Hand-over after the visit to the toy chain's buyers.

They want a radio-controlled six-legged battle robot with a twelve-dart launcher, for children of eight and up who fight duels indoors. Their present range rolls on wheels, and they want one that walks. Volume is 100,000 a year.

**Play**
- It must set off in any direction without first shuffling round on its feet, and aim all round without end stops. It should look behind itself within 2 s.
- Walking speed is at least 50 mm/s. The feet must lift 8 mm, for short carpet.
- It carries twelve of the chain's foam darts (12 mm across, 67 mm long, 1 g), fires them all within 15 s, and aims from level to 25 degrees up. A red aiming dot is wanted.
- A hit on the head costs one of three lives, with light and sound. A leg that is hit should lose its armour, which the child puts back by hand.
- Radio range is 30 m. The handset is a separate job.

**Limits**
- It runs for 20 minutes on 6 V from household AA cells.
- Ready to play it may weigh 942 g: 850 g on the freight sheet, plus 92 g of cells.
- It must stand within 400 x 400 mm and 350 mm high in any pose.
- Children will twist it, hold its legs and jam the launcher while it runs. That must not break it.
- EN 71-1 and IEC 62115 apply. The screws of battery covers must stay on their covers, and any laser must be Class 1.

**Cost and factory**
- The factory cost aim is 15 dollars.
- We are a toy moulder. Our moulds can have short slides, but no unscrewing or collapsing cores. The line works by hand, with power screwdrivers and simple presses.

---

**What six legs ask of a 15-dollar toy**

Six legs with three joints each would take 18 servos. Even at a dollar apiece they cost more than the whole robot may, so the legs must share a motor.

One motor for the left legs and one for the right is the usual cheap answer. That robot has to shuffle round before it can set off sideways, which the brief rules out.

I put the walking crank in a turret instead. The crank moves two carriers in the middle of the hub, and each carrier works three legs. When the turret turns, the plane of the stroke turns with it, so the robot walks where it looks. A second motor turns the turret.

Cells, board and all motors ride on the turret. No wire reaches the hub or the legs, so endless turning needs no slip ring.

**From carrier to foot**

Each carrier follows an ellipse with half axes of 5 mm along the stride and 2 mm in height, half a turn apart from the other. Three stacked eyes turn on each carrier, and each eye is pinned to a rod that slides inside a hollow thigh. Sideways motion swings the hip, upward motion presses the foot down, and motion along the leg folds the knee.

The foot stands about 99.5 mm outside the lift pin, and the rod's pin 25 mm inside it. The tripods therefore differ in height by 4 x 99.5 / 25 = 16 mm. A side leg swings 5 x 107.5 / 38 = 14 mm each way. With two steps a turn at 65 rpm, that gives about 61 mm/s.

The same levers multiply load and play. I expect about 1.11 kg, or 3.6 N on each of three feet. Each eye then takes 3.6 x 99.5 / 25 = 14.3 N, and a carrier about 43 N. So the pins are steel, in greased bores with 0.08 mm of play. Both yokes and the spool caps are glass-filled nylon. I estimate that play costs 4 mm of step and bending 1.6 mm, which leaves about 10 mm. Acetal carriers would about double the loss from bending.

**Torque for walking and turning**

All five motors are the same 130-size type: 12,500 rpm at 6 V, 1 A stalled. Stall torque is 6 V / 1,309 rad/s x 1 A = 4.6 mN m.

- **Walking** is geared 146:1, so stall gives 0.67 N m before losses. Lifting the body takes 43 N x 2 mm = 0.09 N m. With friction I estimate a peak of 0.17 to 0.21 N m. A toothed slip clutch lets go at about 0.28 N m, so a held leg spares the gears.
- **The turret** is geared 547:1 into a 90-tooth ring in the hub. The stance load pulls it onto its acetal bush: about 49 N x 0.2 x 25.5 mm = 0.25 N m of friction. The eyes rub on their spool's cap too: 43 N x 0.2 x 15.6 mm = 0.13 N m. Against the sum of 0.38, the drive is rated at only 0.3 N m and slips at 0.5.

**Aiming and shooting**

Twelve spring barrels would need twelve springs and twelve triggers. I use one barrel line, a turning drum of twelve chambers, and two launch wheels. The wheels leave a gap of 10.4 mm for a 12.1 mm dart.

The right wheel's motor also drives a striker crank through 146:1, which saves a sixth motor. The crank has a throw of 13 mm, so the striker moves 26 mm, and its pin moves the drum on by a chamber each turn. Its clutch slips at 0.19 N m when a dart jams.

The launcher tilts on a cradle. A lever pin runs in the cradle's slot, and the ends of the slot stop it at 0 and 30 degrees. Allowing 0.25 kg at 60 mm, it needs 0.15 N m. The drive is rated at 0.49 and slips at about 0.75 when level, and later when raised, as the lever then gains leverage. A single-start worm should hold it without power. Its lead angle is atan(1.57 / 15.7) = 5.7 degrees, which is marginal for greased plastic; if the launcher sinks in tests, the worm must get thicker.

The launcher stands on the right. The head and the cells stand on the left to balance it.

**Hits that show**

A forked target on the head rocks back against a microswitch, and a small board behind the face shows the lives. A speaker sits under the turret's roof.

Each shin plate hangs on a toe and a light detent, with a bent leaf spring behind it. A hit rocks the plate in against the leaf, the rebound frees the detent, and the leaf throws the plate off.

**Moulding nearly everything**

At 100,000 a year moulds pay for themselves, and moulding gives bosses, ribs and snaps without extra operations.

- Shells are ABS, mostly with 1.5 mm walls and about 1 degree of draft. Thighs, shins, head, walking gearbox and the elevator, which tilts the launcher, are split into halves, so that each half opens toward its joint and needs no deep slides.
- Most running parts are acetal. The clutch wheels, motor pinions and worm are nylon. The worm's thread is parted along its axis, because we have no unscrewing cores.
- One cluster gear serves three drives, and one clutch wheel serves four.
- Cell contacts are stamped from steel strip and nickel-plated. The leaves are stamped and formed from spring strip.
- Dart bodies are cut from extruded foam tube and get moulded soft tips.

Motors, steel axles, screws, rivets, switches, connectors and the laser module are bought.

**Leads**

The cells, the speaker and each drive have their own pair of leads with a plug at the main board. The elevator plugs itself in as it slides home. The launcher's leads loop past the tilt pivot to a plug in the turret's rear wall.

**Closing it up, and opening it again**

The walking gearbox is closed round its crank and set in the turret base. The board is plugged up while the turret is open, and then the cover goes on. The turret drops through the hub's top, and a screwed ring holds it from below. The three upper legs go on their spool, then its cap, then the lower spool with the other three legs and its cap. The hub base closes the stack. Elevator, launcher and head are built aside and snap on.

The AA cells are changed behind one screwed door, and the sight's three button cells behind a screwed cover. To take the drum off, a thumb draws back a sprung latch.

**Check against the brief**

- Any direction, endless aim: met; only the turret has to turn first.
- Look behind in 2 s: 180 / 104 = 1.7 s at the rated 0.3 N m. Unloaded, the turret would make 12,500 / 547 x 6 = 137 degrees a second, so at 0.38 N m it should make about 95 and take 1.9 s; to be tested.
- 50 mm/s: 61 by geometry; to be tested, since the feet will slip a little.
- 8 mm lift: about 10 estimated; to be tested.
- Twelve darts: met. All fired in 15 s: 11 s by the gearing; to be tested.
- 25 degrees up: met, 30.
- Lives, light and sound: to be tested.
- Armour: to be tested. The detent should let go at about 9 N when new, but perhaps 4 N once the acetal has crept.
- 6 V from household AA cells: met, with four; only the sight runs on button cells. 30 m and 20 minutes: to be tested.
- 942 g: missed, at about 1,107 g estimated, 92 g of it cells. Before release the 165 g too many must come out of the ABS shells, by thinner walls that still pass twisting and drop tests. The model still has the thicker walls.
- 400 x 400 x 350 mm: met. Opposite legs reach about 358 mm at the end of a stroke, and the raised sight about 305 mm.
- Rough handling: four clutches protect the geared drives; to be tested. Moisture in the nylon lowers their slip by about a fifth, so damp samples belong in the test. That leaves walking 0.22 N m for up to 0.21, and the turret 0.40 for 0.38, so both need stiffer clutch arms.
- Captive cover screws: a nylon washer keeps each on its cover; its grip is to be tested. Red dot and Class 1 laser: met by the 650 nm, 0.3 mW module, as Class 1 allows 0.39 mW.
- Other rules of EN 71-1 and IEC 62115: to be tested. At no-load speed the wheel rims run at 14.8 m/s, so a 1 g dart could carry 0.11 J. If that fails EN 71-1, the wheels must run slower.
- Moulds and hand line: slides still have to be checked piece by piece; inserts and staked contacts need a heated press.
- 15 dollars: not costed. Five equal motors, shared gears and the lack of a slip ring serve it.

One more fault stays open. The launcher has only two contacts, so the striker has no parking switch and may stop inside a chamber. It needs that switch, and more contacts, before release.

design.py (build123d, millimetres) builds the pieces and their assembly, and ends with product, the parts list, where each made piece names the folder of its shop programs. Part 1 of 5:

FILE: design.py
"""Radio-controlled six-legged battle spider with a twelve-dart launcher."""

import functools
import math

from build123d import *


TURRET_TURN, ELEVATION, CRANK_TURN = -11, 20, 0
MOST_ELEVATION = 30

# ---- mouldings and fastenings
WALL, DRAFT, LEAST_DRAFT = 1.5, 1, 0.6
SCREW_D, SCREW_HEAD, SCREW_HEAD_H = 2.3, 4.4, 1.9  # pan-head screws for plastics
PILOT, CLEAR, HEAD_ROOM, BOSS_D = 1.85, 2.6, 4.9, 4.8
SPIGOT, SEAT = 1, 2.5  # a boss enters its mate by SPIGOT; the screw's head bears SEAT from the joint
PLAY = 0.2  # running clearance on a diameter
TIGHT, TOUGH_TIGHT = 0.03, 0.05  # interference of a pin's shank in ABS, and in acetal or nylon
PIN_PLAY = 0.08  # on a diameter, where a greased bore of the leg linkage runs on a steel pin
LID_SCREW, LID_HEAD, LID_HEAD_H, LID_CLEAR = 2, 4, 1.6, 2.2  # M2 screws of the two battery covers
INSERT_D, INSERT_L, KEEPER_D, KEEPER_T = 3, 4, 4, 0.5  # each runs in a heat-set insert, and a washer keeps it on its cover
KNURL_H, KNURL_L, KNURL_RIDGES = 0.09, 1.6, 10  # the straight knurl that holds each pin and gear

# ---- gears: module 0.5, 20 degrees, pinions shifted out and wheels shifted in
MODULE, SHIFT, BACKLASH = 0.5, 0.4, 0.1
PINION, WHEEL = 10, 45
STAGE = MODULE * (PINION + WHEEL) / 2
AXLE, WHEEL_W, PINION_W = 2, 2.2, 2.8
CLUTCH_W, CLUTCH_POCKET, CLUTCH_R, CLUTCH_NOTCHES = 2.8, 1.8, 8.4, 10
CLUTCH_ARM_T, CLUTCH_ARM, CLUTCH_NOSE, CLUTCH_BITE = 1.5, 72, 1.7, 0.45  # greased, it slips at about 43 mN m either way
CLUTCH_STEM, CLUTCH_STEM_D, CLUTCH_TEETH_W = 7.2, 6.4, 4
TURN_ARM_T, FIRE_ARM_T = 1.7, 1.3  # the clutches of turret and fire crank slip at about 65 and 26 mN m
MOTOR_PINION_W = 4

# ---- size 130 motor
MOTOR_D, MOTOR_FLATS, MOTOR_L, MOTOR_CAP = 20.1, 15.1, 25, 5
MOTOR_BOSS, MOTOR_BOSS_H, MOTOR_SHAFT, MOTOR_SHAFT_L = 6.15, 1.7, 2, 9
MOTOR_BACK_BOSS, MOTOR_BACK_H, MOTOR_BACK_SHAFT = 10, 2.3, 3  # the rear bearing, and how far the shaft stands out behind the can
MOTOR_TAB_AT, MOTOR_TAB_L = 6.6, 3

# ---- hub
LEGS = 6
HUB_R, HUB_FLOOR, HUB_CEILING, HUB_PLATE = 46, 62, 118, 2
HUB_TOP = 123.2
POST_R, POST_D = 42.5, 7.4
HUB_BORE, RING_TEETH, RING_MODULE = 25.4, 90, 0.8
BUSH_BORE, BUSH_R, BUSH_TOP = 24.2, 26.5, 123.6
HIP_R, HIP_Z, LIFT_OFFSET, TRUNNION, HIP_PIN = 38, 90, 8, 5, 3
KNUCKLE_W, KNUCKLE_H, KNUCKLE_DEPTH = 14, 27.9, 6  # half sizes

# ---- leg linkage
STRIDE, LIFT = 5, 2  # half axes of the ellipse on which each carrier moves
SPOOL_D, SPOOL_H, FLANGE_D, FLANGE_T, SPOOL_CAP_T = 29, 8.2, 33, 1.6, 2.6
SPOOL_SCREW = 9.5
EYE_T, EYE_STEP, EYE_D, EYE_PIN_R, EYE_PIN, EYE_LUG = 2.66, 2.72, 34, 21, 2, 5
ROD_H, ROD_T, ROD_SLOPE, ROD_PLAY = 8, 4, 5, 0.12
ROD_START = EYE_PIN_R - HIP_R - LIFT_OFFSET
EYE_Z = {"narrow": 101, "wide": 77}

# ---- thighs: x outward from the lift pin, y up
THIGH_L, THIGH_ROOT_W, THIGH_END_W, THIGH_RAMP = 81.5, 11.5, 6.2, (41, 52)
KNEE_ARM = {"narrow": (-3, 26), "wide": (-3, 32)}
KNEE_BOSS, RIVET_D = 5.4, 2.5
THIGH_TAIL = [(-5, 23.5, 8), (-13.5, 18), (-13.5, -18), (-4, -23.5, 8)]
THIGH = {"narrow": THIGH_TAIL + [(7, -23, 12), (30, -10), (54, 0), (72, 2), (76, -6.5, 4), (88, -5.5, 5), (90, 14), (90, 30), (66, 31.5, 20), (14, 21), (5, 23.5, 14)],
         "wide": THIGH_TAIL + [(8, -23.5, 12), (44, -18), (60, -10), (88, -7, 5), (90, 14), (88.5, 35.5), (80, 38, 10), (67, 36, 4), (66, 19), (17, 17), (9, 23.5, 14)]}
THIGH_SCREWS = {"narrow": [(18, -6), (35, 3)], "wide": [(18, 5), (35, 5)]}
THIGH_GUIDE = {"narrow": (45, -4, 27), "wide": (41, -18, 17.5)}  # cross rib: x, from y, to y
THIGH_VEINS = [((3, 17), (9, 12), (15, 13), (23, 11)), ((4, -5), (9, -13), (16, -12.5), (22, -11)), ((-1, -12), (3, -18), (8, -17.5), (13, -16.5)), ((23, 0), (27, -3), (32, -3.5), (37, -2.5))]
PLATE_PEGS, PEG_D = {"narrow": [(38, 25.8, 27), (58, 29.9, 31)], "wide": [(24, 17.3, 23.8), (46, 18.2, 24.4)]}, 3  # x, thigh's top, plate's roof

# ---- thigh plates: rows of x, half width of the roof, of the shoulder, height of the roof
THIGH_PLATE_ROWS = {"narrow": [(10, 12, 15.5, 22), (44, 11.5, 15.5, 28.9), (54, 7, 8.6, 30.9), (65, 7, 8.6, 33.2)],
                    "wide": [(5, 12, 16, 24), (44, 12, 16, 25), (54, 8, 9.5, 26), (66, 8, 9.5, 29)]}
THIGH_PLATE_SIDE = {"narrow": [(12.5, -9, 7), (40, -6), (46, 0), (64, 4, 3), (63, 36), (29, 30), (27, 21), (13, 21, 6)],
                    "wide": [(7, -12, 9), (42, -12), (50, -5), (60, -2, 4), (64.5, 25, 4), (54, 26.5), (50, 30), (20, 28), (19, 19), (7.5, 12, 9)]}
THIGH_PLATE_HOLES, PLATE_HOLE_D = {"narrow": [(20, 0), (42, 4)], "wide": [(17, -3), (41, -3)]}, 2.4
THIGH_PLATE_STRIP = {"narrow": (32, -7, 16), "wide": (30, -12, 12)}

# ---- shins and their plates: x outward from the knee, y up
SHIN_W = 8
SHIN_BELOW = [(29, 10, 20), (29.5, -30, 80), (23, -89.8, 4.5), (13, -89.8, 4.5), (12, -58, 120), (3, -25, 60), (-4, -14), (-8.5, -5, 5), (-7, 8)]
SHIN = {"narrow": SHIN_BELOW + [(-11.5, 31.5, 4), (4, 32.5), (5, 36.5), (21, 31.5, 10)],
        "wide": SHIN_BELOW + [(-11, 36), (-13.5, 39.5), (-3, 42.5, 12), (22, 34, 12)]}
SHIN_MOUTH = {"narrow": [(-15, -13), (3, -13), (12, 0), (12, 32), (4.5, 34), (-15, 34)], "wide": [(-15, -13), (3, -13), (12, 0), (12, 30), (-4, 39.6), (-15, 38.5)]}
SHIN_SCREWS = [(12, -18), (18.3, -83)]
SHIN_FLAMES = [((4, 20), (8, 14), (5, 8), (9, 1), (6, -8)), ((9, 28), (14, 18), (11, 9), (15, -1), (13, -11)), ((17, 28), (21, 14), (18, 3), (21, -10), (18, -26)),
               ((23.5, 16), (26, 6), (24, -6), (26, -20), (23, -36)), ((10, -27), (16, -36), (14, -45), (18, -56), (17, -72)), ((20, -38), (23, -46), (21, -56), (22, -66))]
PLATE_ROWS = [(-83, 30.5, 9.5, 3), (-60, 36, 12, 4), (-25, 40.5, 15, 5), (0, 41.5, 16.5, 5), (18, 40, 17, 5), (58, 20.5, 17, 2)]  # y, front, its half width and edge radius
PLATE_EDGE = [(60, 58), (17.5, 58), (22, 40, 40), (24, 22, 40), (22.5, 10), (22, -4), (25, -8, 1), (20.5, -12), (20.5, -18), (24.5, -21, 1), (24.5, -24, 1), (20.5, -27), (20.5, -33),
              (24.5, -36, 1), (24.5, -39, 1), (20.5, -42), (20.5, -50), (23.5, -56, 3), (22.5, -83), (60, -83)]
SPINE_ROWS, SPINE_W = [(-74, 32), (-67, 38), (-24, 45), (21, 47.5), (28, 34)], 5
SPINE_RINGS = [(16, 47.2), (-22.5, 45), (-62, 38.8)]
PLATE_WINDOWS = [[(4, 6.4), (4, 11.5), (-27, 7.6), (-27, 6.4)], [(-34, 6.4), (-34, 10.4), (-56, 7.6), (-56, 6.4)]]
LEAF_SEAT, LEAF_PEG_Y, LEAF_PEG_D, LEAF_W, LEAF_T, LEAF_LIP = (39, 16), 20.5, 1.7, 6, 0.3, 1.5
LEAF_PAD, LEAF_R, LEAF_ARC, LEAF_TIP_R, LEAF_TIP_ARC, LEAF_FREE = (11, 22.5), 75, 28.4, 2, 70, 20  # free, its arc is LEAF_FREE degrees longer: it presses with 1 N
HOOK_SEAT, HOOK_REST, HOOK_W, HOOK_PAD, HOOK_T = (34, -47), -64.5, 5, 1.6, 2.6
PRONGS = [(-59, 26.4, 1), (-70, 25.2, -1)]  # y, the shin's front there, the way that the barb points
PRONG_T, CATCH_T, BARB, BARB_RAMP = 1.3, 1.2, 0.6, 50  # the upper prong is a detent: it lets go at about 9 N

# ---- walking gearbox: x forward from the crank, y up, z to the right
CRANK_Z, CRANK_TEETH, CRANK_W, CRANK_AXLE = 145.7, 72, 1.5, 3
STRIDE_CAM, LIFT_CAM = 16, 9
CAM_CORES = [(4, 9.4, 0), (3.4, 7, 4.2), (1.8, 3.6, 5.7)]  # diameter and place of the holes that keep the eccentrics' walls even
SLIDE_Z, YOKE_Z, CASE_IN = (1.6, 3.9), (4, 7.2), 7.3
YOKE_TOP, YOKE_RIBS, YOKE_RIB_T, LIFT_PLAY = 16, (-8.7, 0, 8.7), 2.2, 0.1
SLIDE_H, SLIDE_L, SLIDE_BAR, SLIDE_WEB, YOKE_W = 18.4, 24, 3.4, 11.5, 9.8  # half sizes
CASE_OUT = CASE_IN + WALL
CASE = [(-31, -20.2, 2), (36, -20.2), (43.3, -14), (43.3, 8), (33, 20.2), (-31, 20.2, 2)]
CASE_SCREWS = [(-34, -12), (34.5, 12.5)]
WALK_PINION = (MODULE * (CRANK_TEETH + PINION) / 2, 0)
WALK_MOTOR = (34, -4)
WALK_CLUTCH_Z, WALK_COVER_Z = 9.2, 14.8
WALK_COVER_SCREWS = [(14, 15.5), (16, -15.5)]
STEM_X, STEM_Z, STEM_OFFSET = 2.6, 2.8, 0.9  # half sizes of the lower carrier's stem, and its place beside the middle

# ---- turret: x to the rear, y to the right, z above the floor
TURRET_R, SKIRT_Z, BAND_Z, SEAM_Z, TURRET_TOP, POD_TOP = 48.4, 119.5, 129.5, 149, 172, 176.5
TURRET_FLOOR = (123.7, 125.5)
TURRET_WALL = 1.6
POD, POD_FOOT, POD_KNEE = [(37, 29), (25, 52), (-25, 52), (-37, 29)], [(35.5, 29), (29, 41.3), (-29, 41.3), (-35.5, 29)], 146
POD_RIBS, POD_RIB_PITCH = 7, 6.6
RAISED_POD = [(-31, 3), (-31, -39.2), (-24.7, -51.6), (24.7, -51.6), (27, -47), (27, -7), (20, 3)]
NECK_R, NECK_FOOT, RETAINER_R = 22, 117.8, 28
NECK_SCREW_R, NECK_SCREW_ANGLES = 20.5, (72, 108, 252, 288)
COVER_SCREWS = [(37, 20), (-35, -25), (9.5, 41.5)]
SOCKET_AT, SOCKET_D, SOCKET_TOP = (0, -35), 27, 193
SPEAKER_AT, SPEAKER_D, SPEAKER_H = (34, 3), 20, 4
SOCKET_CATCH, TONGUE_W, TONGUE_BARB = 182, 5, 0.55  # the head's plug snaps in under this height
KEY_W, KEY_H = 2, 0.9  # a rib in the socket lets the head in one way only
GUN_SOCKET_AT, GUN_SOCKET, GUN_PLUG, GUN_PITCH = (41.2, 5), (7.4, 5.75, 7), (5.7, 4.1, 7.5), 2.5  # JST XH, two ways, in the rear wall under the seam

# ---- turret drive
TURN_PINION_ANGLE, TURN_CLUSTER_WAY, TURN_MOTOR, SMALL_WHEEL = 110, -11, (21, 28), 30
TURN_CLUTCH_Z, TURN_PLATE_Z, TURN_STEM, TURN_STEM_D = 128.7, 137.1, 4.4, 10.3
TURN_WHEEL_TOPS = (134.1, 136.9)
TURN_PLATE_SCREWS = [(-25, 24), (24, 14)]

# ---- battery bay: four AA cells (IEC LR6), two by two along x
CELL_D, CELL_L, CELL_PITCH = 14.3, 50.3, 14.55
BAY_AT, BAY_FRONT, BAY_MOUTH, BAY_IN = (-26.3, 149.5), -26, 27, 15.04
LEAD_HOLES = [(12.4, 6), (-12.4, 6)]
DOOR_Y, DOOR_FOOT = (-44, -9), 133.5
CONTACT_T, CONTACT_W, CONTACT_END, STUD_D = 0.3, 7, 3.5, 2
STUD_HEAD_D, STUD_HEAD_H = 3.8, 0.8
AA_SPRING = (6.8, 4, 2.7)  # base, tip and fitted height of the spring at each minus pole; it is 7 high when free

# ---- main board
BOARD_AT, BOARD_Z, BOARD_L, BOARD_Y, BOARD_T = (0, -30.5), 168.6, 48, (-18, 26), 1.2
BOARD_SCREWS, BOARD_RIBS = [(-21.3, -14.9), (21.3, -14.9)], (-6.5, 6.5)
PORTS = {"cells": ("EH", -20), **{name: ("PH", -12.2 + 7 * k) for k, name in enumerate(("walk", "elevator", "turret", "launcher", "speaker"))}}  # series and x of each socket
PORT_Y, PORT_FLOOR, PORT_PIN_L = 19.8, 0.6, 3.4
# JST PH (2 A) and EH (3 A), two ways, side entry: the socket's width, height and ends along y from its tails, and the same of the plug
JST = {"PH": dict(pitch=2, pin=0.5, socket=(5.9, 4.8, -1.35, 6.25), plug=(4.7, 3.4, 1.4, 8.25)), "EH": dict(pitch=2.5, pin=0.64, socket=(7.5, 4.2, -1.5, 6.7), plug=(6.3, 2.9, 2.2, 8.7))}
SWITCH_L, SWITCH_W, SWITCH_H, SWITCH_LEVER, SWITCH_TRAVEL, SIGHT_LEVER = 6.7, 2.6, 1.4, 1.5, 1.5, 2.5
SLIDER_W, SLIDER_H, SLIDER_OUT, SLIDER_FLANGE, SWITCH_WINDOW = 5.2, 3, 7, (11, 1.8), 7  # the slider stands 2 proud of the ribs
SWITCH_AT = (0, -15.9)
HEADER_PITCH, HEADER_H, HEADER_PIN, HEADER_TAIL = 2.54, 8.5, 6, 3

# ---- elevator: x as in the turret, y up, z to the left of the barrel
GUN_Y, ELEVATOR_W = 34, 11.8
ELEVATOR = [(-89.5, 153.5, 1.5), (-60, 153.5), (-60, 145.8), (-53, 145.8), (-51, 140.7), (4, 140.7, 2), (4, 170.2), (-4.2, 170.2), (-4.2, 172), (-89.5, 172, 1.5)]
ELEVATOR_RAIL = [(-16, 170.5), (-16, 172.4), (-12, 181.2), (46.4, 181.2, 4.2), (46.4, 172.4, 4.2), (-4.35, 172.4), (-4.35, 170.5)]
NOSE_SEAM = -81
ELEVATOR_SCREWS = [(-47.5, 144.6), (-1, 146), (-1, 164)]
RAIL_IN, RAIL_FLANGE = 6.4, 1.2  # the rails are channels
GUN_PIVOT, GUN_JOURNAL, GUN_HUB_W, PIVOT_SEAT = (42, 177), 5, 5.9, 9.3
LIFT_MOTOR = (-59.5, 162.7)
WORM_D, WORM_L, WORM_START, WORM_WHEEL, WORM_WHEEL_X = 5, 10, 2, 24, -52
LEVER_PIVOT, LEVER_AXLE, LEVER_L, LEVER_Z, LEVER_PIN, SECTOR_TEETH = (-17, 163), 3, 46, (-6.3, -2.6), 3, 80
LIFT_CLUTCH_Z = 5.1
LIFT_PLUG_Z, LIFT_SOCKET_X, LIFT_PINS_X = 155, 3.2, 5.2  # sliding the elevator home plugs it in
ELEVATOR_PIPS = {1: (-38.9, 160), -1: (-24.2, 160)}  # they snap in behind the turret's wall

# ---- launcher, lying level: x as in the turret, y from the barrel, z from its underside
GUN_Z, TRAY_H, DECK_TOP, BARREL_Z = 182, 11.8, 13.3, 27
TRAY = [(-58, 35, 17), (46, 38, 16), (55, 12), (55, 7.5)]
TAIL_END, TAIL_W, TAIL_FLOOR, HOUSING_SHELF, HOUSING_TOP, CAP_TOP = 107, 7.5, 5, 25, 32, 39
DECK_SCREWS = [(12, 32.5), (12, -32.5), (42, 23), (42, -23)]
TAIL_SCREWS, CAP_SCREWS = [(103, 9.9), (103, -9.9)], [(x, y) for x in (63, 79) for y in (9.5, -9.5)]
HOOD_SCREWS = [(-60.5, 14), (-60.5, -14), (-21, 31.5), (-21, -31.5)]
CRADLE_W, CRADLE_SLOT = 2, (-61.8, -16.6, -3.5)  # the ends of the slot are the stops of the elevation
CRADLE_TENONS, TENON_L, TENON_H, TENON_T, TENON_BARB = [(-50, CRADLE_W), (28, GUN_HUB_W)], 10, 7.6, 1.2, 0.5  # place and half width of each pair of prongs
WHEELS, WHEEL_D, WHEEL_Z = [(-37, -16.5), (-37, 16.5)], 22.6, (22.5, 30.1)
HOOD, HOOD_TOP, MUZZLE_END, MUZZLE_W, MUZZLE_TOP = [(-58, 35, 17), (-24.5, 35)], 32, -75, 8.6, 40
TOWER_R, TOWER_TOP, TOWER_CAP, TOWER_SCREWS, TOWER_EAR_Z = 12, 59.5, 62.5, [(-44, 30), (-44, -30)], 43
FIRE_CRANK, FIRE_THROW, FIRE_TURN, FIRE_PIN, FIRE_PIN_TOP, FIRE_CRANK_Z = (-2, 0), 13, 47, 5, 18.7, (7.15, 9.5)
FIRE_CLUSTER_WAY, GEAR_FLOOR, FIRE_ROD_L, FIRE_ROD_Z = -54, 1.9, 76, (9.7, 11.5)
FIRE_POST, FIRE_SKIRT, FIRE_CLUTCH_Z = 7, 10, 7  # the crank turns on its axle above, and on the post of the axle below
STRIKER_BLADE, STRIKER_FOOT, STRIKER_TOP = 33.5, 17, 23.8
LATCH_X, LATCH_TRAVEL, LATCH_Z, LATCH_SPRING = 57, 6, 31, (5, 14, 18)  # the spring's diameter, fitted and free length
LEAD_X, LEAD_Y, TRAY_OUTLET = -34.5, 31.4, (35, -17)  # where the motors' leads pass the deck and leave the tray
LATCH_WIRE, LATCH_NOSE, DETENT_W, DETENT_H = 0.5, 5.4, 2, 0.7
LATCH_TAB, LATCH_TAB_W, LATCH_TAB_TOP = (58, 61), 5, 42
TIE_BUNDLE, TIE_W, TIE_T, TIE_HEAD = 2.6, 2.5, 1, (5, 4.7, 3.6)
SEAT_X, SEAT_T, SEAT_TENON, SEAT_W = -22.9, 2.6, 18, 25

# ---- drum and darts
CHAMBERS, CHAMBER_R, TUBE_D, FRONT_TUBE_D, DRUM_BORE = 12, 29, 15.6, 16.3, 19
DRUM_Z = BARREL_Z + CHAMBER_R
DRUM_FRONT, DRUM_SEAM, DRUM_TEETH, DRUM_REAR = -20.1, -2, (7, 10), 48.5
DRUM_TOOTH_R, DRUM_TOOTH_WAY, DRUM_SLOT_FROM, DRUM_RING_R = 41.5, 17.8, 20, 31
DART_D, DART_L, DART_BORE, DART_TIP = 12.1, 60, 5, 7

# ---- laser sight: x along the barrel, y up from its own axis
SIGHT_Z, SIGHT_FRONT, SIGHT_NOSE, SIGHT_BACK, SIGHT_W, SIGHT_TENON = 48.2, -93, -83, -48.3, 7.7, (-70.5, -55)
LASER_D, LASER_L, BUTTON_D, BUTTON_H, BUTTON_SPRING = 6.5, 14, 11.6, 5.4, 3  # AG13 (IEC LR44) cells
SIGHT_SWITCH_X, SIGHT_END_WALL, SIGHT_TAB, SIGHT_SEAT = -78.2, 7, 1.5, 5

# ---- head: x as in the turret, y above the floor, z from its middle
HELMET_ROWS = [(-36, 223, 226, 3), (-30, 221.6, 231.5, 8), (-18, 221.6, 239.5, 12.5), (0, 221.6, 248, 15.5), (18, 218, 252, 16.5), (30, 219, 252, 16.5), (37, 224, 250.5, 14)]  # x, from y, to y, half width
HEAD_FLOOR, TORSO_W, COLLAR_W = 177, 17.4, 13
TORSO = [(-24, HEAD_FLOOR), (41, HEAD_FLOOR), (41, 192), (32, 217), (26, 224), (0, 224), (-10, 201), (-24, 196)]
TORSO_FACETS = [((0, 0, TORSO_W), (1, 0, TORSO_W), (0, 1, TORSO_W)), ((41, 192, 12.5), (32, 217, 12.5), (37, 192, TORSO_W)), ((-24, 177, 13.5), (-24, 196, 13.5), (-17, 177, TORSO_W))]
HEEL = [(33, 172.2), (47, 172.2), (48, 186), (45.5, 192), (33, 192)]
HEEL_FACETS = [((0, 0, 18.4), (1, 0, 18.4), (0, 1, 18.4)), ((47, 172, 16.5), (48, 186, 16.5), (45, 172, 18.4))]
COLLAR = [(-55, 174.5), (-52.5, 172.2), (-31.3, 172.2), (-31.3, HEAD_FLOOR), (-15, HEAD_FLOOR), (-15, 198), (-34.5, 200.5), (-38, 202.5), (-49.5, 181.5), (-55, 180.5)]
COLLAR_FACETS = [((0, 0, COLLAR_W), (1, 0, COLLAR_W), (0, 1, COLLAR_W)), ((-49.5, 181.5, 10.5), (-38, 202.5, 10.5), (-47.5, 180.4, COLLAR_W))]
FACE = [(-35.5, 208), (-29.5, 225), (5, 228), (5, 199), (-22, 194), (-32.5, 198.5)]
FACE_FACETS = [((-35.5, 208, 2.5), (-29.5, 225, 2.5), (-25, 208, 11)), ((-25, 208, 11), (-20.5, 221, 11), (-8, 208, 15))]
JAW = [(-33, 199.5), (-22, 193.5), (-12, 198.6), (12, 199), (12, 212), (-19, 200)]
JAW_FACETS = [((-33, 199, 12.5), (-22, 193.5, 15.2), (-20, 200, 15.8)), ((-12, 198, 17), (12, 199, 17.3), (12, 212, 17.8))]
BLADE = [(-14, 202.5), (10, 209.5), (29, 217), (38.5, 226), (42.5, 235), (37, 241), (11, 233), (-7, 221)]
BLADE_FACETS = [((-14, 202.5, 17.5), (30, 224, 21.5), (29, 217, 18.5)), ((-14, 202.5, 17.5), (30, 224, 21.5), (11, 233, 16.5)), ((30, 224, 21.5), (29, 217, 18.5), (42.5, 235, 15)),
                ((-14, 202.5, 17.5), (-7, 221, 14), (5, 220, 19)), ((42.5, 235, 10), (38.5, 226, 10), (35, 232, 18))]
TRIMS = [([(-16, 177.4), (34, 177.4), (34, 179.8), (-16, 179.8)], 18.3), ([(30.5, 179), (35, 179), (35, 193), (27.5, 216), (24.5, 214), (30.5, 197)], 18.3),
         ([(-30.5, 178), (-25, 178), (-18, 195), (-23.5, 194.5), (-29, 188)], 15.8)]  # sill, pillar and strut: outline, half width
TEMPLE_PAD, NAPE = [(15.5, 236), (18.2, 230.2), (25.4, 232.1), (25.4, 238)], [(36.3, 239), (39.6, 239), (38.2, 249), (36.3, 249)]
HELMET_VENT = [(-8, 237.6), (5, 242.2), (6.5, 244.2), (-4, 241)]
MASK_SIDE = [(-42, 221.3), (-9.5, 221.3), (-25, 212.5), (-21.5, 201.5), (-33, 203), (-42, 205)]
EYE_SLOT, MOUTH_SLOT = (216.5, 219, 8), (207, 209, 5.5)  # from y, to y, half width
BOLTS = {"upper": ((19.5, 240), 9, 17.4), "lower": ((21, 205.5), 12, 18.4)}  # place, diameter, seat
GUN_AT, GUN_SEAT, GUN_PEGS = (4, 188), 18.2, (-6, 8)
SHOULDER_GUN, GUN_CROWN = [(-11, 8.8, 2), (12.5, 9, 4), (17.5, 3.5, 3)], [(0, 0), (3, 0.6), (5.2, 2.4), (6.4, 5.2)]  # half outline; height and inset
GUN_BARRELS, GUN_SCALES = [(-6.4, -14), (-3.2, -17), (0, -19), (3.2, -17), (6.4, -14)], (-6, 0.5, 7)
BAR_AT, BAR_WAY, BAR_L, BAR_W = (-39.5, 189), 61, 19, 5
HEAD_SCREWS = [((17, 219.8), 19.8), ((40.5, 181), 18.4), ((-28, 186), COLLAR_W)]
TARGET_PIVOT, TARGET_RANGE, TARGET_W = (-51.5, 177), 6, 6.5
TARGET_BAR = [(186, -52), (198, -56), (206, -55.8), (226, -53)]  # y, x
HIT_SWITCH = (-38.6, 182.4)
HEAD_BOARD_X, HEAD_BOARD_Y, HEAD_BOARD_W, HEAD_BOARD_H = -4, 213.5, 20, 10
HEAD_PADS, HIT_PADS, HEAD_PAD_Y = (-HEADER_PITCH, 0, HEADER_PITCH), (5.5, -5.5), -3.3
PLUG_FLANGE = 14


CUT, KEEP = Mode.SUBTRACT, Mode.INTERSECT
ORIGIN = (0, 0)
ALONG_X = Plane.YZ  # features along +x, sketched in y and z
ALONG_Y = Plane.ZX  # features along +y, sketched in z and x


def polar(r, angle, centre=ORIGIN):
    return centre[0] + r * math.cos(math.radians(angle)), centre[1] + r * math.sin(math.radians(angle))


def bearing_of(a, b):
    return math.degrees(math.atan2(b[1] - a[1], b[0] - a[0]))


def meet(a, ra, b, rb, side):
    """The point ra from a and rb from b, to the left (1) or right (-1) of the line between them."""
    d = math.dist(a, b)
    return polar(ra, bearing_of(a, b) + side * math.degrees(math.acos((ra * ra + d * d - rb * rb) / (2 * ra * d))), a)


def box(x0, y0, x1, y1, r=0):
    return [(x0, y0, r), (x1, y0, r), (x1, y1, r), (x0, y1, r)]


def bar(a, b, width):
    """A strip from a to b."""
    way = bearing_of(a, b)
    return [polar(width / 2, way + turn, p) for p, turn in ((a, -90), (b, -90), (b, 90), (a, 90))]


def both_sides(half):
    """An outline that is symmetric about the x axis, from its half at +y."""
    return [*half, *((p[0], -p[1], *p[2:]) for p in reversed(half))]


def rim(corners, inset=0, z=0):
    """The closed outline through corners (x, y) or (x, y, radius), moved in by inset."""
    points = [Vector(c[0], c[1], z) for c in corners]
    hand = math.copysign(1, sum(a.X * b.Y - a.Y * b.X for a, b in zip(points, points[1:] + points[:1])))
    turns = []
    for k, corner in enumerate(corners):
        a, b = (points[k] - points[k - 1]).normalized(), (points[(k + 1) % len(points)] - points[k]).normalized()
        tip = points[k] + Vector(-a.Y - b.Y, a.X + b.X) * (hand * inset / (1 + a.dot(b)))
        if len(corner) < 3 or not corner[2]:
            turns.append([tip])
            continue
        r = max(corner[2] - inset * math.copysign(1, hand * a.cross(b).Z), 0.2)
        half = math.acos(a.dot(b)) / 2
        turns.append([tip - a * r * math.tan(half), tip + (b - a).normalized() * r * (1 / math.cos(half) - 1), tip + b * r * math.tan(half)])
    edges = []
    for turn, following in zip(turns, turns[1:] + turns[:1]):
        if len(turn) == 3:
            edges.append(Edge.make_three_point_arc(*turn))
        if (turn[-1] - following[0]).length > 1e-6:
            edges.append(Edge.make_line(turn[-1], following[0]))
    return Wire(edges)


def lofted(outlines, ruled=True):
    """A loft whose flat sides are true planes."""
    faces = Solid.make_loft(outlines, ruled).faces()
    return Solid(Shell([Face(face.outer_wire()) if face.is_planar else face for face in faces])).fix()


def drafted(corners, z0, z1, draft=DRAFT, inset=0, bevel=0):
    """The outline at z0, drawn to z1 with draft; bevel breaks the far edge."""
    if not draft and not bevel:
        return Solid.extrude(Face(rim(corners, inset, z0)), (0, 0, z1 - z0))
    edge = z1 - math.copysign(bevel, z1 - z0)
    far = inset + abs(edge - z0) * math.tan(math.radians(draft))
    return lofted([rim(corners, inset, z0), rim(corners, far, edge)] + [rim(corners, far + bevel, z1)] * bool(bevel))


def feature(shapes, mode=Mode.ADD):
    """Adds, cuts or intersects solids in the piece that is being built."""
    for_builder = Compound(shapes) if isinstance(shapes, list) else shapes
    return BasePartObject(for_builder, mode=mode)


def slab(corners, z0, z1, draft=DRAFT, inset=0, bevel=0, mode=Mode.ADD):
    return feature(drafted(corners, z0, z1, draft, inset, bevel), mode)


def turned(profile, mode=Mode.ADD, at=(ORIGIN,)):
    """A profile of (radius, z) corners, revolved about z at each place."""
    solid = Solid.revolve(Plane.XZ * Face(rim(profile)), 360, Axis.Z)
    return feature([Pos(*p) * solid for p in at], mode)


def post(d, z0, z1, at=(ORIGIN,), draft=DRAFT, bevel=0, mode=Mode.ADD):
    """A round of diameter d at z0 that narrows to z1 by its draft."""
    edge = z1 - math.copysign(bevel, z1 - z0)
    r = d / 2 - abs(edge - z0) * math.tan(math.radians(draft))
    return turned([(0, z0), (d / 2, z0), (r, edge), *[(r - bevel, z1)] * bool(bevel), (0, z1)], mode, at)


def hole(d, z0, z1, at=(ORIGIN,), draft=0, lead=0):
    """A hole that opens at z0, with a lead-in there."""
    mouth = [(d / 2 + lead, z0), (d / 2, z0 + math.copysign(lead, z1 - z0))] if lead else [(d / 2, z0)]
    return turned([(0, z0), *mouth, (d / 2 - abs(z1 - z0) * math.tan(math.radians(draft)), z1), (0, z1)], CUT, at)


def bore(d, z0, z1, at=(ORIGIN,), lead=0):
    """A drafted hole that opens at z0 and narrows to d at z1."""
    return hole(d + 2 * abs(z1 - z0) * math.tan(math.radians(LEAST_DRAFT)), z0, z1, at, LEAST_DRAFT, lead)


def pilot(z0, z1, at=(ORIGIN,)):
    """The hole in which a screw forms its thread."""
    return hole(PILOT, z0, z1, at, LEAST_DRAFT, lead=0.3)


def faceted(sections, ruled=True):
    """A loft through closed outlines of (x, y, z) corners."""
    return lofted([Wire.make_polygon(s) for s in sections], ruled)


def ties(pairs, z0, z1, width=2.6):
    """Ribs that join bosses to the walls beside them."""
    feature([drafted(bar(boss, wall, width), z0, z1, LEAST_DRAFT) for boss, wall in pairs])


def screw_holes(at, outside, heads):
    """In a half shell that is open at z = 0: one half takes the screws' heads, the other their threads."""
    if heads:
        hole(BOSS_D + 0.1, 0, SPIGOT, at)
        hole(CLEAR, 0, SEAT, at)
        hole(HEAD_ROOM + 0.022 * outside, outside + 3, SEAT, at, draft=LEAST_DRAFT)
    else:
        post(BOSS_D - 0.02, 0, -SPIGOT, at, bevel=0.3)
        pilot(-SPIGOT, min(outside - WALL, 10), at)


def screw_bosses(at, outside, heads):
    post((HEAD_ROOM + 2.2 if heads else BOSS_D) + 0.03 * outside, outside - WALL / 2, 0, at, draft=LEAST_DRAFT)
    screw_holes(at, outside, heads)


def handed(part, side):
    return part if side > 0 else mirror(part, Plane.XY)


def teeth(count, shift, tip=1, root=1.25, thin=BACKLASH / 2, first=0, last=None, module=MODULE):
    """The edges of involute teeth, with tooth 0 on the x axis."""
    pitch, pressure = module * count / 2, math.radians(20)
    base, low, high = pitch * math.cos(pressure), pitch + module * (shift - root), pitch + module * (shift + tip)
    involute = lambda a: math.tan(a) - a
    half = lambda r: math.degrees((module * (math.pi / 2 + 2 * shift * math.tan(pressure)) - thin) / (2 * pitch) + involute(pressure) - involute(math.acos(min(base / r, 1))))
    radii, edges = (low, (low + high) / 2, high), []
    for k in range(first, count if last is None else last):
        middle = 360 * k / count
        edges.append(Edge.make_three_point_arc(*(polar(r, middle - half(r)) for r in radii)))
        edges.append(Edge.make_line(polar(high, middle - half(high)), polar(high, middle + half(high))))
        edges.append(Edge.make_three_point_arc(*(polar(r, middle + half(r)) for r in reversed(radii))))
        edges.append(Edge.make_line(polar(low, middle + half(low)), polar(low, middle + 360 / count - half(low))))
    return edges


def gear(count, z0, z1, mode=Mode.ADD):
    outline = teeth(count, SHIFT, tip=0.8) if count == PINION else teeth(count, -SHIFT)
    return feature(Pos(0, 0, z0) * Solid.extrude(Face(Wire(outline)), (0, 0, z1 - z0)), mode)


def in_mesh(centre, count, turn, other, other_count):
    """The turn that puts a gear at other in mesh with one at centre."""
    way = bearing_of(centre, other)
    return way + 180 - (180 - count * (way - turn)) / other_count


def motor_form(gap, z0, z1, draft=0):
    """The can's section, with its flats facing y, grown by gap."""
    round_ = Solid.revolve(Plane.XZ * Face(rim([(0, z0), (MOTOR_D / 2 + gap, z0), (MOTOR_D / 2 + gap - abs(z1 - z0) * math.tan(math.radians(draft)), z1), (0, z1)])), 360, Axis.Z)
    return round_ & drafted(box(-MOTOR_D, -MOTOR_FLATS / 2 - gap, MOTOR_D, MOTOR_FLATS / 2 + gap), z0, z1, draft)


# ================================================================ bought parts
@functools.cache
def make_screw(length):
    with BuildPart() as screw:
        turned([(0, -length), (0.25, -length), (SCREW_D / 2, 1.84 - length), (SCREW_D / 2, 0), (SCREW_HEAD / 2, 0), (SCREW_HEAD / 2, 1.1), (1.45, SCREW_HEAD_H), (0, SCREW_HEAD_H)])
        with PolarLocations(0, 2, angular_range=180):
            slab(box(-1.1, -0.25, 1.1, 0.25), SCREW_HEAD_H, 0.8, 0, mode=CUT)  # cross recess
    return screw.part


def make_lid_screw(length):
    with BuildPart() as screw:
        post(LID_SCREW, 0, -length, draft=0, bevel=0.2)
        post(LID_HEAD, 0, LID_HEAD_H, draft=0, bevel=0.8)
        with PolarLocations(0, 2, angular_range=180):
            slab(box(-1, -0.25, 1, 0.25), LID_HEAD_H, 0.6, 0, mode=CUT)  # cross recess
    return screw.part


def make_insert():
    """z = 0 is its mouth; its knurl is left out."""
    with BuildPart() as insert:
        post(INSERT_D, 0, -INSERT_L, draft=0)
        hole(LID_SCREW, 0, -INSERT_L)
    return insert.part


def insert_seat(z0, way, at=(ORIGIN,)):
    """The hole into which an insert is pressed hot and flush, with room behind it for the screw's tip."""
    hole(INSERT_D - TIGHT, z0, z0 + way * INSERT_L, at, lead=0.2)
    hole(LID_CLEAR + 0.2, z0 + way * INSERT_L, z0 + way * (INSERT_L + 1.2), at)


def make_keeper():
    with BuildPart() as washer:
        post(KEEPER_D, 0, KEEPER_T, draft=0)
        hole(LID_SCREW - 0.04, 0, KEEPER_T)
    return washer.part


def knurl(d, z0, length):
    with PolarLocations(d / 2, KNURL_RIDGES):
        slab([(-0.05, -0.15), (KNURL_H, 0), (-0.05, 0.15)], z0, z0 + length, 0)


@functools.cache
def make_pin(d, length):
    """Its knurled end is at z = 0."""
    with BuildPart() as pin:
        turned([(0, 0), (0.4 * d, 0), (d / 2, d / 10), (d / 2, length - d / 10), (0.4 * d, length), (0, length)])
        knurl(d, d / 10 + 0.02, KNURL_L)
    return pin.part


def make_motor():
    with BuildPart() as motor:
        feature(motor_form(0, 0, MOTOR_CAP - MOTOR_L))
        feature(motor_form(-0.5, MOTOR_CAP - MOTOR_L, -MOTOR_L))  # plastic end cap
        post(MOTOR_BOSS, 0, MOTOR_BOSS_H, draft=0)
        post(MOTOR_BACK_BOSS, -MOTOR_L, -MOTOR_L - MOTOR_BACK_H, draft=0)
        hole(MOTOR_SHAFT + 0.04, MOTOR_BOSS_H, -MOTOR_L - MOTOR_BACK_H)
        with GridLocations(2 * MOTOR_TAB_AT, 0, 2, 1):
            slab(box(-0.2, -1, 0.2, 1), -MOTOR_L, -MOTOR_L - MOTOR_TAB_L, 0)  # terminals
    return motor.part


def motor_keeper(ceiling, face, at):
    """A tube that bears on the rear boss of an upright motor, clear of its shaft."""
    end = face + MOTOR_L + MOTOR_BACK_H + 0.05
    turned([(2, ceiling), (3.6, ceiling), (3.5, end), (2.1, end)], at=at)


def make_motor_shaft():
    with BuildPart() as shaft:
        post(MOTOR_SHAFT, -MOTOR_L - MOTOR_BACK_SHAFT, MOTOR_SHAFT_L, draft=0, bevel=0.2)
        knurl(MOTOR_SHAFT, MOTOR_SHAFT_L - 0.4 - 4 * KNURL_L, 4 * KNURL_L)
    return shaft.part


# ================================================================ gears that several drives share
def make_motor_pinion():
    with BuildPart() as pinion:
        gear(PINION, 0, MOTOR_PINION_W)
        hole(MOTOR_SHAFT - TOUGH_TIGHT, 0, MOTOR_PINION_W, lead=0.2)
    return pinion.part


def make_cluster_gear(count=WHEEL):
    with BuildPart() as cluster:
        gear(count, 0, WHEEL_W)
        gear(PINION, WHEEL_W, WHEEL_W + PINION_W)
        hole(AXLE + 0.15, 0, WHEEL_W + PINION_W, lead=0.3)
    return cluster.part


def make_clutch_wheel():
    """The notched half of the slip clutch."""
    with BuildPart() as wheel:
        gear(WHEEL, 0, CLUTCH_W)
        hole(2 * CLUTCH_R, 0, CLUTCH_POCKET)
        hole(2 * CLUTCH_NOSE + 0.1, 0, CLUTCH_POCKET, [polar(CLUTCH_R + CLUTCH_BITE - CLUTCH_NOSE, 360 * k / CLUTCH_NOTCHES) for k in range(CLUTCH_NOTCHES)])
        hole(AXLE + 0.15, 0, CLUTCH_W)
    return wheel.part


def clutch_arms(thickness):
    """Four sprung arms whose noses sit in the wheel's notches."""
    outer = CLUTCH_R - 0.1
    with BuildSketch() as arms:
        for turn in (0, 180):
            SlotArc(Edge.make_circle(outer - thickness / 2, start_angle=turn - CLUTCH_ARM, end_angle=turn + CLUTCH_ARM), thickness)
            with Locations([polar(CLUTCH_R + CLUTCH_BITE - CLUTCH_NOSE, turn + way * CLUTCH_ARM) for way in (1, -1)]):
                Circle(CLUTCH_NOSE)
        Rectangle(2 * outer - thickness, 2.4)
        Circle(CLUTCH_STEM_D / 2 + 1)
    return arms.sketch


def make_clutch_pinion():
    """The sprung half of the slip clutch, on a stem that ends in the pinion."""
    end, arms = -CLUTCH_STEM - CLUTCH_TEETH_W, clutch_arms(CLUTCH_ARM_T)
    with BuildPart() as pinion:
        extrude(arms, amount=CLUTCH_POCKET)
        post(CLUTCH_STEM_D, 0, -CLUTCH_STEM, draft=LEAST_DRAFT)
        gear(PINION, -CLUTCH_STEM, end)
        hole(AXLE + 0.15, CLUTCH_POCKET, end, lead=0.3)
    return pinion.part


def make_turret_clutch():
    """Its stem is the bearing of the coarse pinion that runs in the hub's ring."""
    end, arms = -TURN_STEM - CLUTCH_TEETH_W, clutch_arms(TURN_ARM_T)
    with BuildPart() as pinion:
        extrude(arms, amount=CLUTCH_POCKET)
        post(TURN_STEM_D, 0, -TURN_STEM, draft=LEAST_DRAFT)
        feature(Pos(0, 0, end) * Solid.extrude(Face(Wire(teeth(PINION, SHIFT, tip=0.9, module=RING_MODULE))), (0, 0, CLUTCH_TEETH_W)))
        hole(AXLE + 0.15, CLUTCH_POCKET, -2.4, lead=0.3)
        hole(4.4, end, -2.4, draft=LEAST_DRAFT)
    return pinion.part


def make_fire_clutch():
    """It slips when a dart jams or a hand holds the drum."""
    end, arms = FIRE_CLUTCH_Z - FIRE_CRANK_Z[1], clutch_arms(FIRE_ARM_T)
    with BuildPart() as pinion:
        extrude(arms, amount=CLUTCH_POCKET)
        gear(PINION, 0, end)
        hole(AXLE + 0.15, CLUTCH_POCKET, end, lead=0.3)
    return pinion.part


# ================================================================ hub
HUB_POSTS = [polar(POST_R, 360 * (k + 0.5) / LEGS) for k in range(LEGS)]
HIPS = [polar(HIP_R, 360 * k / LEGS) for k in range(LEGS)]
RING_R = RING_MODULE * RING_TEETH / 2


def make_hub_cage():
    """The hub's top with its ring gear and six ribbed posts; z = 0 is its underside."""
    drop, top = HUB_FLOOR - HUB_CEILING, HUB_TOP - HUB_CEILING
    with BuildPart() as cage:
        turned([(HUB_BORE, 0), (HUB_R, 0), (HUB_R - 0.1, top - 0.4), (HUB_R - 0.5, top), (HUB_R - 1.6, top), (HUB_R - 1.7, HUB_PLATE), (HUB_BORE, HUB_PLATE)])
        post(2 * RING_R + 6, HUB_PLATE, top - 0.2, draft=0)
        feature(Pos(0, 0, HUB_PLATE) * Solid.extrude(Face(Wire(teeth(RING_TEETH, SHIFT, tip=1.15, root=0.95, thin=-BACKLASH, module=RING_MODULE))), (0, 0, top)), CUT)
        post(POST_D, 0, drop, HUB_POSTS, draft=LEAST_DRAFT)
        with PolarLocations(POST_R, LEGS, 180 / LEGS):
            slab(both_sides([(0.4, 2), (-0.6, 6.2), (-3.2, 5.6), (-2.4, 2)]), 0, drop, LEAST_DRAFT)  # wings
        hole(4.6, top, drop + 8, HUB_POSTS, draft=LEAST_DRAFT)
        pilot(drop, drop + 8, HUB_POSTS)
        hole(TRUNNION + PLAY, 0, HUB_PLATE, HIPS, lead=0.3)
        slab(box(HUB_BORE - 0.7, -0.6, HUB_BORE + 0.5, 0.6), 0, HUB_PLATE, 0)  # key of the bush
    return cage.part


def make_turret_bush():
    """The greased bearing of the turret: it takes the weight on its top and the side loads in its bore."""
    foot, seat, top = 0.2, HUB_PLATE, BUSH_TOP - HUB_CEILING
    with BuildPart() as bush:
        turned([(BUSH_BORE, seat), (BUSH_BORE + 0.03, foot), (HUB_BORE - 0.3, foot), (HUB_BORE - 0.02, foot + 0.4), (HUB_BORE - 0.02, seat), (BUSH_R, seat), (BUSH_R - 0.04, top), (BUSH_BORE + 0.4, top),
                (BUSH_BORE + 0.05, top - 0.4)])
        slab(box(0, -0.9, BUSH_R + 1, 0.9), foot, top, 0, mode=CUT)  # slit, so that it springs into the hub's bore
    return bush.part


def make_hub_base():
    """z = 0 is its upper face."""
    with BuildPart() as base:
        post(2 * HUB_R, 0, -HUB_PLATE, draft=0, bevel=0.6)
        post(POST_D, -1, -4.5, HUB_POSTS, bevel=0.4)
        with PolarLocations(0, LEGS, 180 / LEGS):
            slab(box(7, -0.6, POST_R - 3, 0.6), -1, -3.5, 0)  # ribs
        turned([(6.5, -1), (7.7, -1), (7.7, -3.5), (6.5, -3.5)])
        hole(HEAD_ROOM, -4.5, -HUB_PLATE, HUB_POSTS)
        hole(CLEAR, 0, -HUB_PLATE, HUB_POSTS)
        hole(TRUNNION + PLAY, 0, -HUB_PLATE, HIPS, lead=0.4)
    return base.part


def make_knuckle():
    """The gimbal of a hip: x outward, y along its trunnions."""
    with BuildPart() as knuckle:
        with Locations(ALONG_X):
            frame = box(-KNUCKLE_H, -KNUCKLE_W, KNUCKLE_H, KNUCKLE_W, 1.5)
            slab(frame, 0, 2 * LIFT_OFFSET, LEAST_DRAFT)
            slab(frame, 0, -KNUCKLE_DEPTH, LEAST_DRAFT)
            slab(frame, 2 * LIFT_OFFSET, -KNUCKLE_DEPTH, LEAST_DRAFT, inset=1.9, mode=CUT)
        slab(both_sides([(-KNUCKLE_DEPTH, 30), (KNUCKLE_DEPTH, 30), (KNUCKLE_DEPTH, 20), (KNUCKLE_DEPTH + 2, 9), (LIFT_OFFSET + 5.5, 4, 6)]), -20, 20, 0, mode=KEEP)
        with Locations(ALONG_Y):
            for way in (1, -1):
                post(TRUNNION, way * (KNUCKLE_H - 1), way * (KNUCKLE_H + 1.85), draft=0, bevel=0.4)
        hole(HIP_PIN - TOUGH_TIGHT, -KNUCKLE_W, KNUCKLE_W, [(LIFT_OFFSET, 0)])
    return knuckle.part


def make_eye(step):
    """A ring that turns on a carrier, step above the pin in its forked lug."""
    with BuildPart() as eye:
        turned([(SPOOL_D / 2 + 0.15, step - EYE_T / 2), (EYE_D / 2, step - EYE_T / 2), (EYE_D / 2, step + EYE_T / 2), (SPOOL_D / 2 + 0.15, step + EYE_T / 2)])
        slab(box(SPOOL_D / 2 + 1, -EYE_LUG, EYE_D / 2 + 1, EYE_LUG), step - EYE_T / 2, step + EYE_T / 2, 0)
        for way in (1, -1):
            with GridLocations(0, EYE_LUG + ROD_T / 2 + 0.3, 1, 2):
                slab(box(EYE_D / 2 + 0.3, -1.35, EYE_PIN_R + 3, 1.35), step, way * (EYE_STEP + EYE_T / 2), LEAST_DRAFT)
        with Locations(ALONG_Y):
            hole(EYE_PIN - TOUGH_TIGHT, -EYE_LUG, EYE_LUG, [(0, EYE_PIN_R)])
    return eye.part


def make_spool_cap():
    with BuildPart() as cap:
        post(FLANGE_D, 0, -SPOOL_CAP_T, draft=0, bevel=0.3)
        slab(STEM_SLOT, 0, -SPOOL_CAP_T, 0, mode=CUT)
        hole(CLEAR, 0, -SPOOL_CAP_T, [(0, SPOOL_SCREW), (0, -SPOOL_SCREW)])
    return cap.part


# ================================================================ legs
def rod_line(kind, x):
    """The point at x of the line on which a push rod slides in its thigh."""
    return x, EYE_Z[kind] - HIP_Z + (x - ROD_START) * math.tan(math.radians(ROD_SLOPE))


def make_push_rod(kind):
    """It slides in the thigh, and its fork folds the knee."""
    x, y = THIGH_L + KNEE_ARM[kind][0], KNEE_ARM[kind][1]
    pin, gap = rod_line(kind, ROD_START), KNEE_BOSS / 2 + 0.1
    with BuildPart() as rod:
        post(5.4, 0, ROD_T, [pin], draft=0)
        slab(bar(pin, rod_line(kind, ROD_START + 6), 5.4), 0, ROD_T, 0)
        if kind == "narrow":
            slab(bar(rod_line(kind, ROD_START + 4.5), rod_line(kind, x), ROD_H), 0, ROD_T, 0)
        else:
            bend = rod_line(kind, 51)
            slab(bar(rod_line(kind, ROD_START + 4.5), bend, ROD_H), 0, ROD_T, 0)
            post(ROD_H, 0, ROD_T, [bend], draft=0)
            slab(bar(bend, (x, 12), ROD_H - 1), 0, ROD_T, 0)
        slab(box(x - gap - 2, 9 if kind == "wide" else 15, x + gap + 2, y + 2, 0.8), 0, ROD_T, 0)
        slab(box(x - gap, y - 5, x + gap, y + 8, 2), 0, ROD_T, 0, mode=CUT)
        hole(EYE_PIN + PIN_PLAY, 0, ROD_T, [pin], lead=0.3)
    return rod.part


def vein(line):
    """The outline of a raised flame that runs along a thigh."""
    turned_line = [(y, x) for x, y in line]
    return [(p[1], p[0], *p[2:]) for p in flame_edge(turned_line, -1) + flame_edge(turned_line, 1)[::-1]]

def make_thigh_half(kind, side):
    """side 1 takes the screws' heads."""
    outline, knee, (x0, x1) = THIGH[kind], (THIGH_L, 0), THIGH_RAMP
    arm = math.hypot(*KNEE_ARM[kind])
    way = bearing_of(ORIGIN, KNEE_ARM[kind])

    def form(wall, bevel):
        ramp = ALONG_Y * drafted([(0, -20), (THIGH_ROOT_W - wall, -20), (THIGH_ROOT_W - wall, x0 - wall / 4), (THIGH_END_W - wall - 2, x1 + 4 - wall / 4), (0, x1 + 4)], -40, 50, 0)
        return (drafted(outline, 0, THIGH_ROOT_W - wall, inset=wall, bevel=bevel) & ramp) + drafted(outline, 0, THIGH_END_W - wall, inset=wall, bevel=bevel * 0.7)

    with BuildPart() as half:
        feature(form(0, 1.5))
        feature(form(WALL, 0.7), CUT)
        x, low, high = THIGH_GUIDE[kind]
        feature(drafted(box(x - 0.7, low, x + 0.7, high), THIGH_ROOT_W, 0, LEAST_DRAFT) & form(WALL / 2, 1))  # second guide of the rod
        post(HIP_PIN + 3.6, THIGH_ROOT_W - 1, 0)
        post(KNEE_BOSS + (5.9 if kind == "narrow" else 3.2), THIGH_END_W - 1.3, 0, [knee])
        screw_bosses(THIGH_SCREWS[kind], THIGH_ROOT_W, side > 0)
        post(2.3, THIGH_ROOT_W - 1, THIGH_PLATE_ROWS[kind][0][2] - 0.2, THIGH_PLATE_HOLES[kind], draft=0.7, bevel=0.3)  # the plate snaps over these
        slab(bar(rod_line(kind, -16), rod_line(kind, x + 2), ROD_H + ROD_PLAY), 0, ROD_T / 2 + 0.15, 0, mode=CUT)
        slab(box(THIGH_L + 3, 7, THIGH_L + 12, KNEE_ARM[kind][1] + 2.5), 0, ROD_T / 2 + 0.4, 0, mode=CUT)  # the rod's fork swings out here
        bore(HIP_PIN + PIN_PLAY, 0, THIGH_ROOT_W, lead=0.3)
        feature([drafted(vein(line), THIGH_ROOT_W, THIGH_ROOT_W + 0.3, 0) for line in THIGH_VEINS])
        bore(KNEE_BOSS + 0.1, THIGH_END_W, 0, [knee], lead=0.3)
        with BuildSketch(Plane.XY.offset(THIGH_END_W - WALL - 1)):
            SlotArc(Pos(THIGH_L, 0) * Edge.make_circle(arm, start_angle=way - 320 / arm, end_angle=way + 320 / arm), KNEE_BOSS + 0.5)
        extrude(amount=WALL + 1, mode=CUT)
        with Locations(ALONG_Y):
            for x, y, _ in PLATE_PEGS[kind]:
                hole(PEG_D + 0.1, y + 1, y - 3, [(0, x)])
    return handed(half.part, side)


def flame_edge(flame, way):
    """One edge of a raised flame, which is widest in its middle."""
    return [(x + 0.45 * way, y) if (x, y) in (flame[0], flame[-1]) else (x + 0.9 * way, y, 5) for x, y in flame]


def make_shin_half(kind, side):
    """side 1 takes the screws' heads."""
    pivots = [ORIGIN, KNEE_ARM[kind]]
    with BuildPart() as half:
        slab(SHIN[kind], 0, SHIN_W, bevel=1.4)
        slab(SHIN[kind], 0, SHIN_W - WALL, inset=WALL, bevel=0.5, mode=CUT)
        slab(SHIN_MOUTH[kind], 0, SHIN_W - WALL, mode=CUT)
        post(KNEE_BOSS, SHIN_W - 1, 0, pivots, draft=LEAST_DRAFT, bevel=0.3)
        post(7.5, SHIN_W - 1, SHIN_W + 0.5, pivots, draft=0, bevel=0.4)
        x, y = SHIN_SCREWS[1]
        ties([((x - 4.8, y), (x + 4.8, y))], SHIN_W - 1.3, 0, 4)
        screw_bosses(SHIN_SCREWS, SHIN_W, side > 0)
        bore(RIVET_D + 0.08, 0, SHIN_W + 0.5, pivots)
        for y, front, way in PRONGS:
            slab(box(front - 3, y - PRONG_T / 2 - (0.9 if way > 0 else 0.05), front + 3, y + PRONG_T / 2 + (0.05 if way > 0 else 0.9)), 0, 2.7, 0, mode=CUT)
        feature([drafted(flame_edge(flame, -1) + flame_edge(flame, 1)[::-1], SHIN_W, SHIN_W + 0.4, 0) for flame in SHIN_FLAMES])
    return handed(half.part, side)


def make_thigh_plate(kind):
    def form(wall):
        return ALONG_X * lofted([rim(both_sides([(-16, shoulder + 1.2), (top - 6, shoulder, 5), (top, roof, 3.5)]), wall, x) for x, roof, shoulder, top in THIGH_PLATE_ROWS[kind]])

    x, low, high = THIGH_PLATE_STRIP[kind]
    shoulder = THIGH_PLATE_ROWS[kind][0][2]
    with BuildPart() as plate:
        feature(form(0))
        feature(faceted([[(x - w, y, -z), (x + w, y, -z), (x + w, y, z), (x - w, y, z)] for y, w, z in ((low - 2, 4.2, shoulder + 2.2), (high - 2, 3, shoulder + 1.3), (high, 1.6, shoulder + 0.6))]))
        feature(form(WALL), CUT)
        slab(THIGH_PLATE_SIDE[kind], -20, 20, 0, mode=KEEP)
        if kind == "wide":
            slab([(51, 19), (70, 19), (70, 32), (49, 32)], -6.6, 6.6, 0, mode=CUT)  # the notch between its ears
        with Locations(ALONG_Y):
            for x, y, roof in PLATE_PEGS[kind]:
                post(PEG_D + (roof - y) / 45, roof, y - 2.4, [(0, x)], draft=0.7, bevel=0.3)
        hole(PLATE_HOLE_D, -20, 20, THIGH_PLATE_HOLES[kind])
    return plate.part


def make_shin_plate():
    def form(wall):
        rows = [ALONG_Y * rim([(w + 6, front - 25), (w, front, r), (-w, front, r), (-w - 6, front - 25)], wall * 1.05, y) for y, front, w, r in PLATE_ROWS]
        return [lofted(rows[:-1], ruled=False), lofted(rows[-2:])]

    def spine(wall, rows):
        return faceted([[(x - 12, y, SPINE_W + 0.9 - wall), (x - wall, y, SPINE_W - wall), (x - wall, y, wall - SPINE_W), (x - 12, y, wall - SPINE_W - 0.9)] for y, x in rows])

    with BuildPart() as plate:
        feature(form(0))
        feature(spine(0, SPINE_ROWS))
        with Locations(ALONG_X):
            for y, x in SPINE_RINGS:
                post(9, x - 1.2, x + 1.8, [(y, 0)], draft=2, bevel=0.4)
                hole(5.6, x + 1.8, x, [(y, 0)], draft=2)
        for y, x, w in ((19, 46, 10.5), (12, 46, 10.5), (-60, 38, 8.5), (-66, 37, 8)):  # gussets beside the spine
            feature(faceted([[(u, y - t, -z), (u, y + t, -z), (u, y + t, z), (u, y - t, z)] for u, t, z in ((x - 7.5, 0.8, w + 1), (x, 0.6, SPINE_W - 0.5))]))
        feature(form(WALL), CUT)
        feature(spine(WALL, [(-73, 33.4), (-67.5, 37.8), *SPINE_ROWS[2:4], (25, 38)]), CUT)
        slab(PLATE_EDGE, -30, 30, 0, mode=KEEP)
        with Locations(ALONG_X):
            x, y = LEAF_SEAT
            slab(box(y, -1.2, LEAF_PEG_Y + 1.3, 1.2), 46, x)
            post(LEAF_PEG_D - 0.1, x, x - 1.2, [(LEAF_PEG_Y, 0)], draft=0, bevel=0.3)  # clocks the leaf
            slab(box(HOOK_REST - 0.7, -4.3, HOOK_REST + 0.7, 4.3), 37.4, HOOK_SEAT[0])  # the hook rests here, between two cheeks
            for way in (1, -1):
                slab(box(HOOK_REST - 0.6, way * (HOOK_W / 2 + 0.05), HOOK_REST + 0.6, way * 4.1), HOOK_SEAT[0], HOOK_SEAT[0] - 2)
            for (x, y), roof, depth in ((LEAF_SEAT, 46.2, 6.4), (HOOK_SEAT, 40.5, 5.2)):
                post(BOSS_D, roof, x, [(y, 0)])
                pilot(x, x + depth, [(y, 0)])
            for window in PLATE_WINDOWS:
                for way in (1, -1):
                    slab([(y, way * z) for y, z in window], 30, 50, 0, mode=CUT)
    return plate.part


def make_release_spring():
    """This bent leaf presses the plate away from the shin. A hit rocks the plate in against it; the rebound pulls the detent out, and the leaf throws the plate off."""
    (x, y), (root, top) = LEAF_SEAT, LEAF_PAD
    centre = (x - LEAF_T - LEAF_R, root)
    curl = polar(LEAF_R + LEAF_T + LEAF_TIP_R, -LEAF_ARC, centre)
    with BuildPart() as leaf:
        with BuildSketch():
            with BuildLine():
                ends = []
                for depth in (0, LEAF_T):
                    Line((x - depth, top), (x - depth, root))
                    CenterArc(centre, LEAF_R + LEAF_T - depth, 0, -LEAF_ARC)
                    tip = CenterArc(curl, LEAF_TIP_R + depth, 180 - LEAF_ARC, LEAF_TIP_ARC)
                    ends.append(polar(LEAF_LIP, 270 - LEAF_ARC + LEAF_TIP_ARC, tuple(tip @ 1)))
                    Line(tip @ 1, ends[-1])
                Line(*ends)
                Line((x, top), (x - LEAF_T, top))
            make_face()
        extrude(amount=LEAF_W / 2, both=True)
        with Locations(ALONG_X):
            hole(CLEAR, x, x - LEAF_T, [(y, 0)])
            hole(LEAF_PEG_D, x, x - LEAF_T, [(LEAF_PEG_Y, 0)])
    return leaf.part


def make_plate_hook():
    """A stiff bar with two prongs that enter the shin: a toe with a shoulder, on which the plate rocks, and above it a light detent."""
    x, y = HOOK_SEAT
    (high, high_front, _), (low, low_front, _) = PRONGS
    inner, ramp = x - HOOK_T, BARB / math.tan(math.radians(BARB_RAMP))
    with BuildPart() as hook:
        slab([(x, y + 3.5), (x, HOOK_REST - 1.5), (inner - 0.4, low - 2), (low_front - 0.2, low - 2), (low_front - 0.05, low - PRONG_T / 2), (low_front + 0.1, low + PRONG_T / 2), (inner - 1.2, low + PRONG_T / 2),
              (inner, HOOK_REST - 1.5), (inner, y - 5), (x - HOOK_PAD, y - 3.5), (x - HOOK_PAD, y + 3.5)], -HOOK_W / 2, HOOK_W / 2, 0)
        for edge, inside, root, way, thickness in ((high + PRONG_T / 2, high_front - WALL, inner, 1, CATCH_T), (low - PRONG_T / 2, low_front - WALL - 0.2, low_front + 0.5, -1, PRONG_T)):
            back, tip = edge - way * thickness, inside - ramp - 1.5
            slab([(root, edge), (inside, edge), (inside - ramp, edge + way * BARB), (tip, back + way * 0.6), (tip, back), (root, back)], -HOOK_W / 2, HOOK_W / 2, 0)
        with Locations(ALONG_X):
            hole(CLEAR, x, x - HOOK_PAD, [(y, 0)])
    return hook.part


def make_rivet():
    grip, head = 2 * SHIN_W + 1, 1.5
    with BuildPart() as rivet:
        with BuildSketch(Plane.XZ):
            with BuildLine():
                Polyline((2.2, 0), (RIVET_D / 2, 0), (RIVET_D / 2, -grip), (2.2, -grip))
                TangentArc((0, -grip - head), (2.2, -grip), tangent=(1, 0))
                Line((0, -grip - head), (0, head))
                TangentArc((0, head), (2.2, 0), tangent=(1, 0))
            make_face()
        revolve(axis=Axis.Z)
    return rivet.part
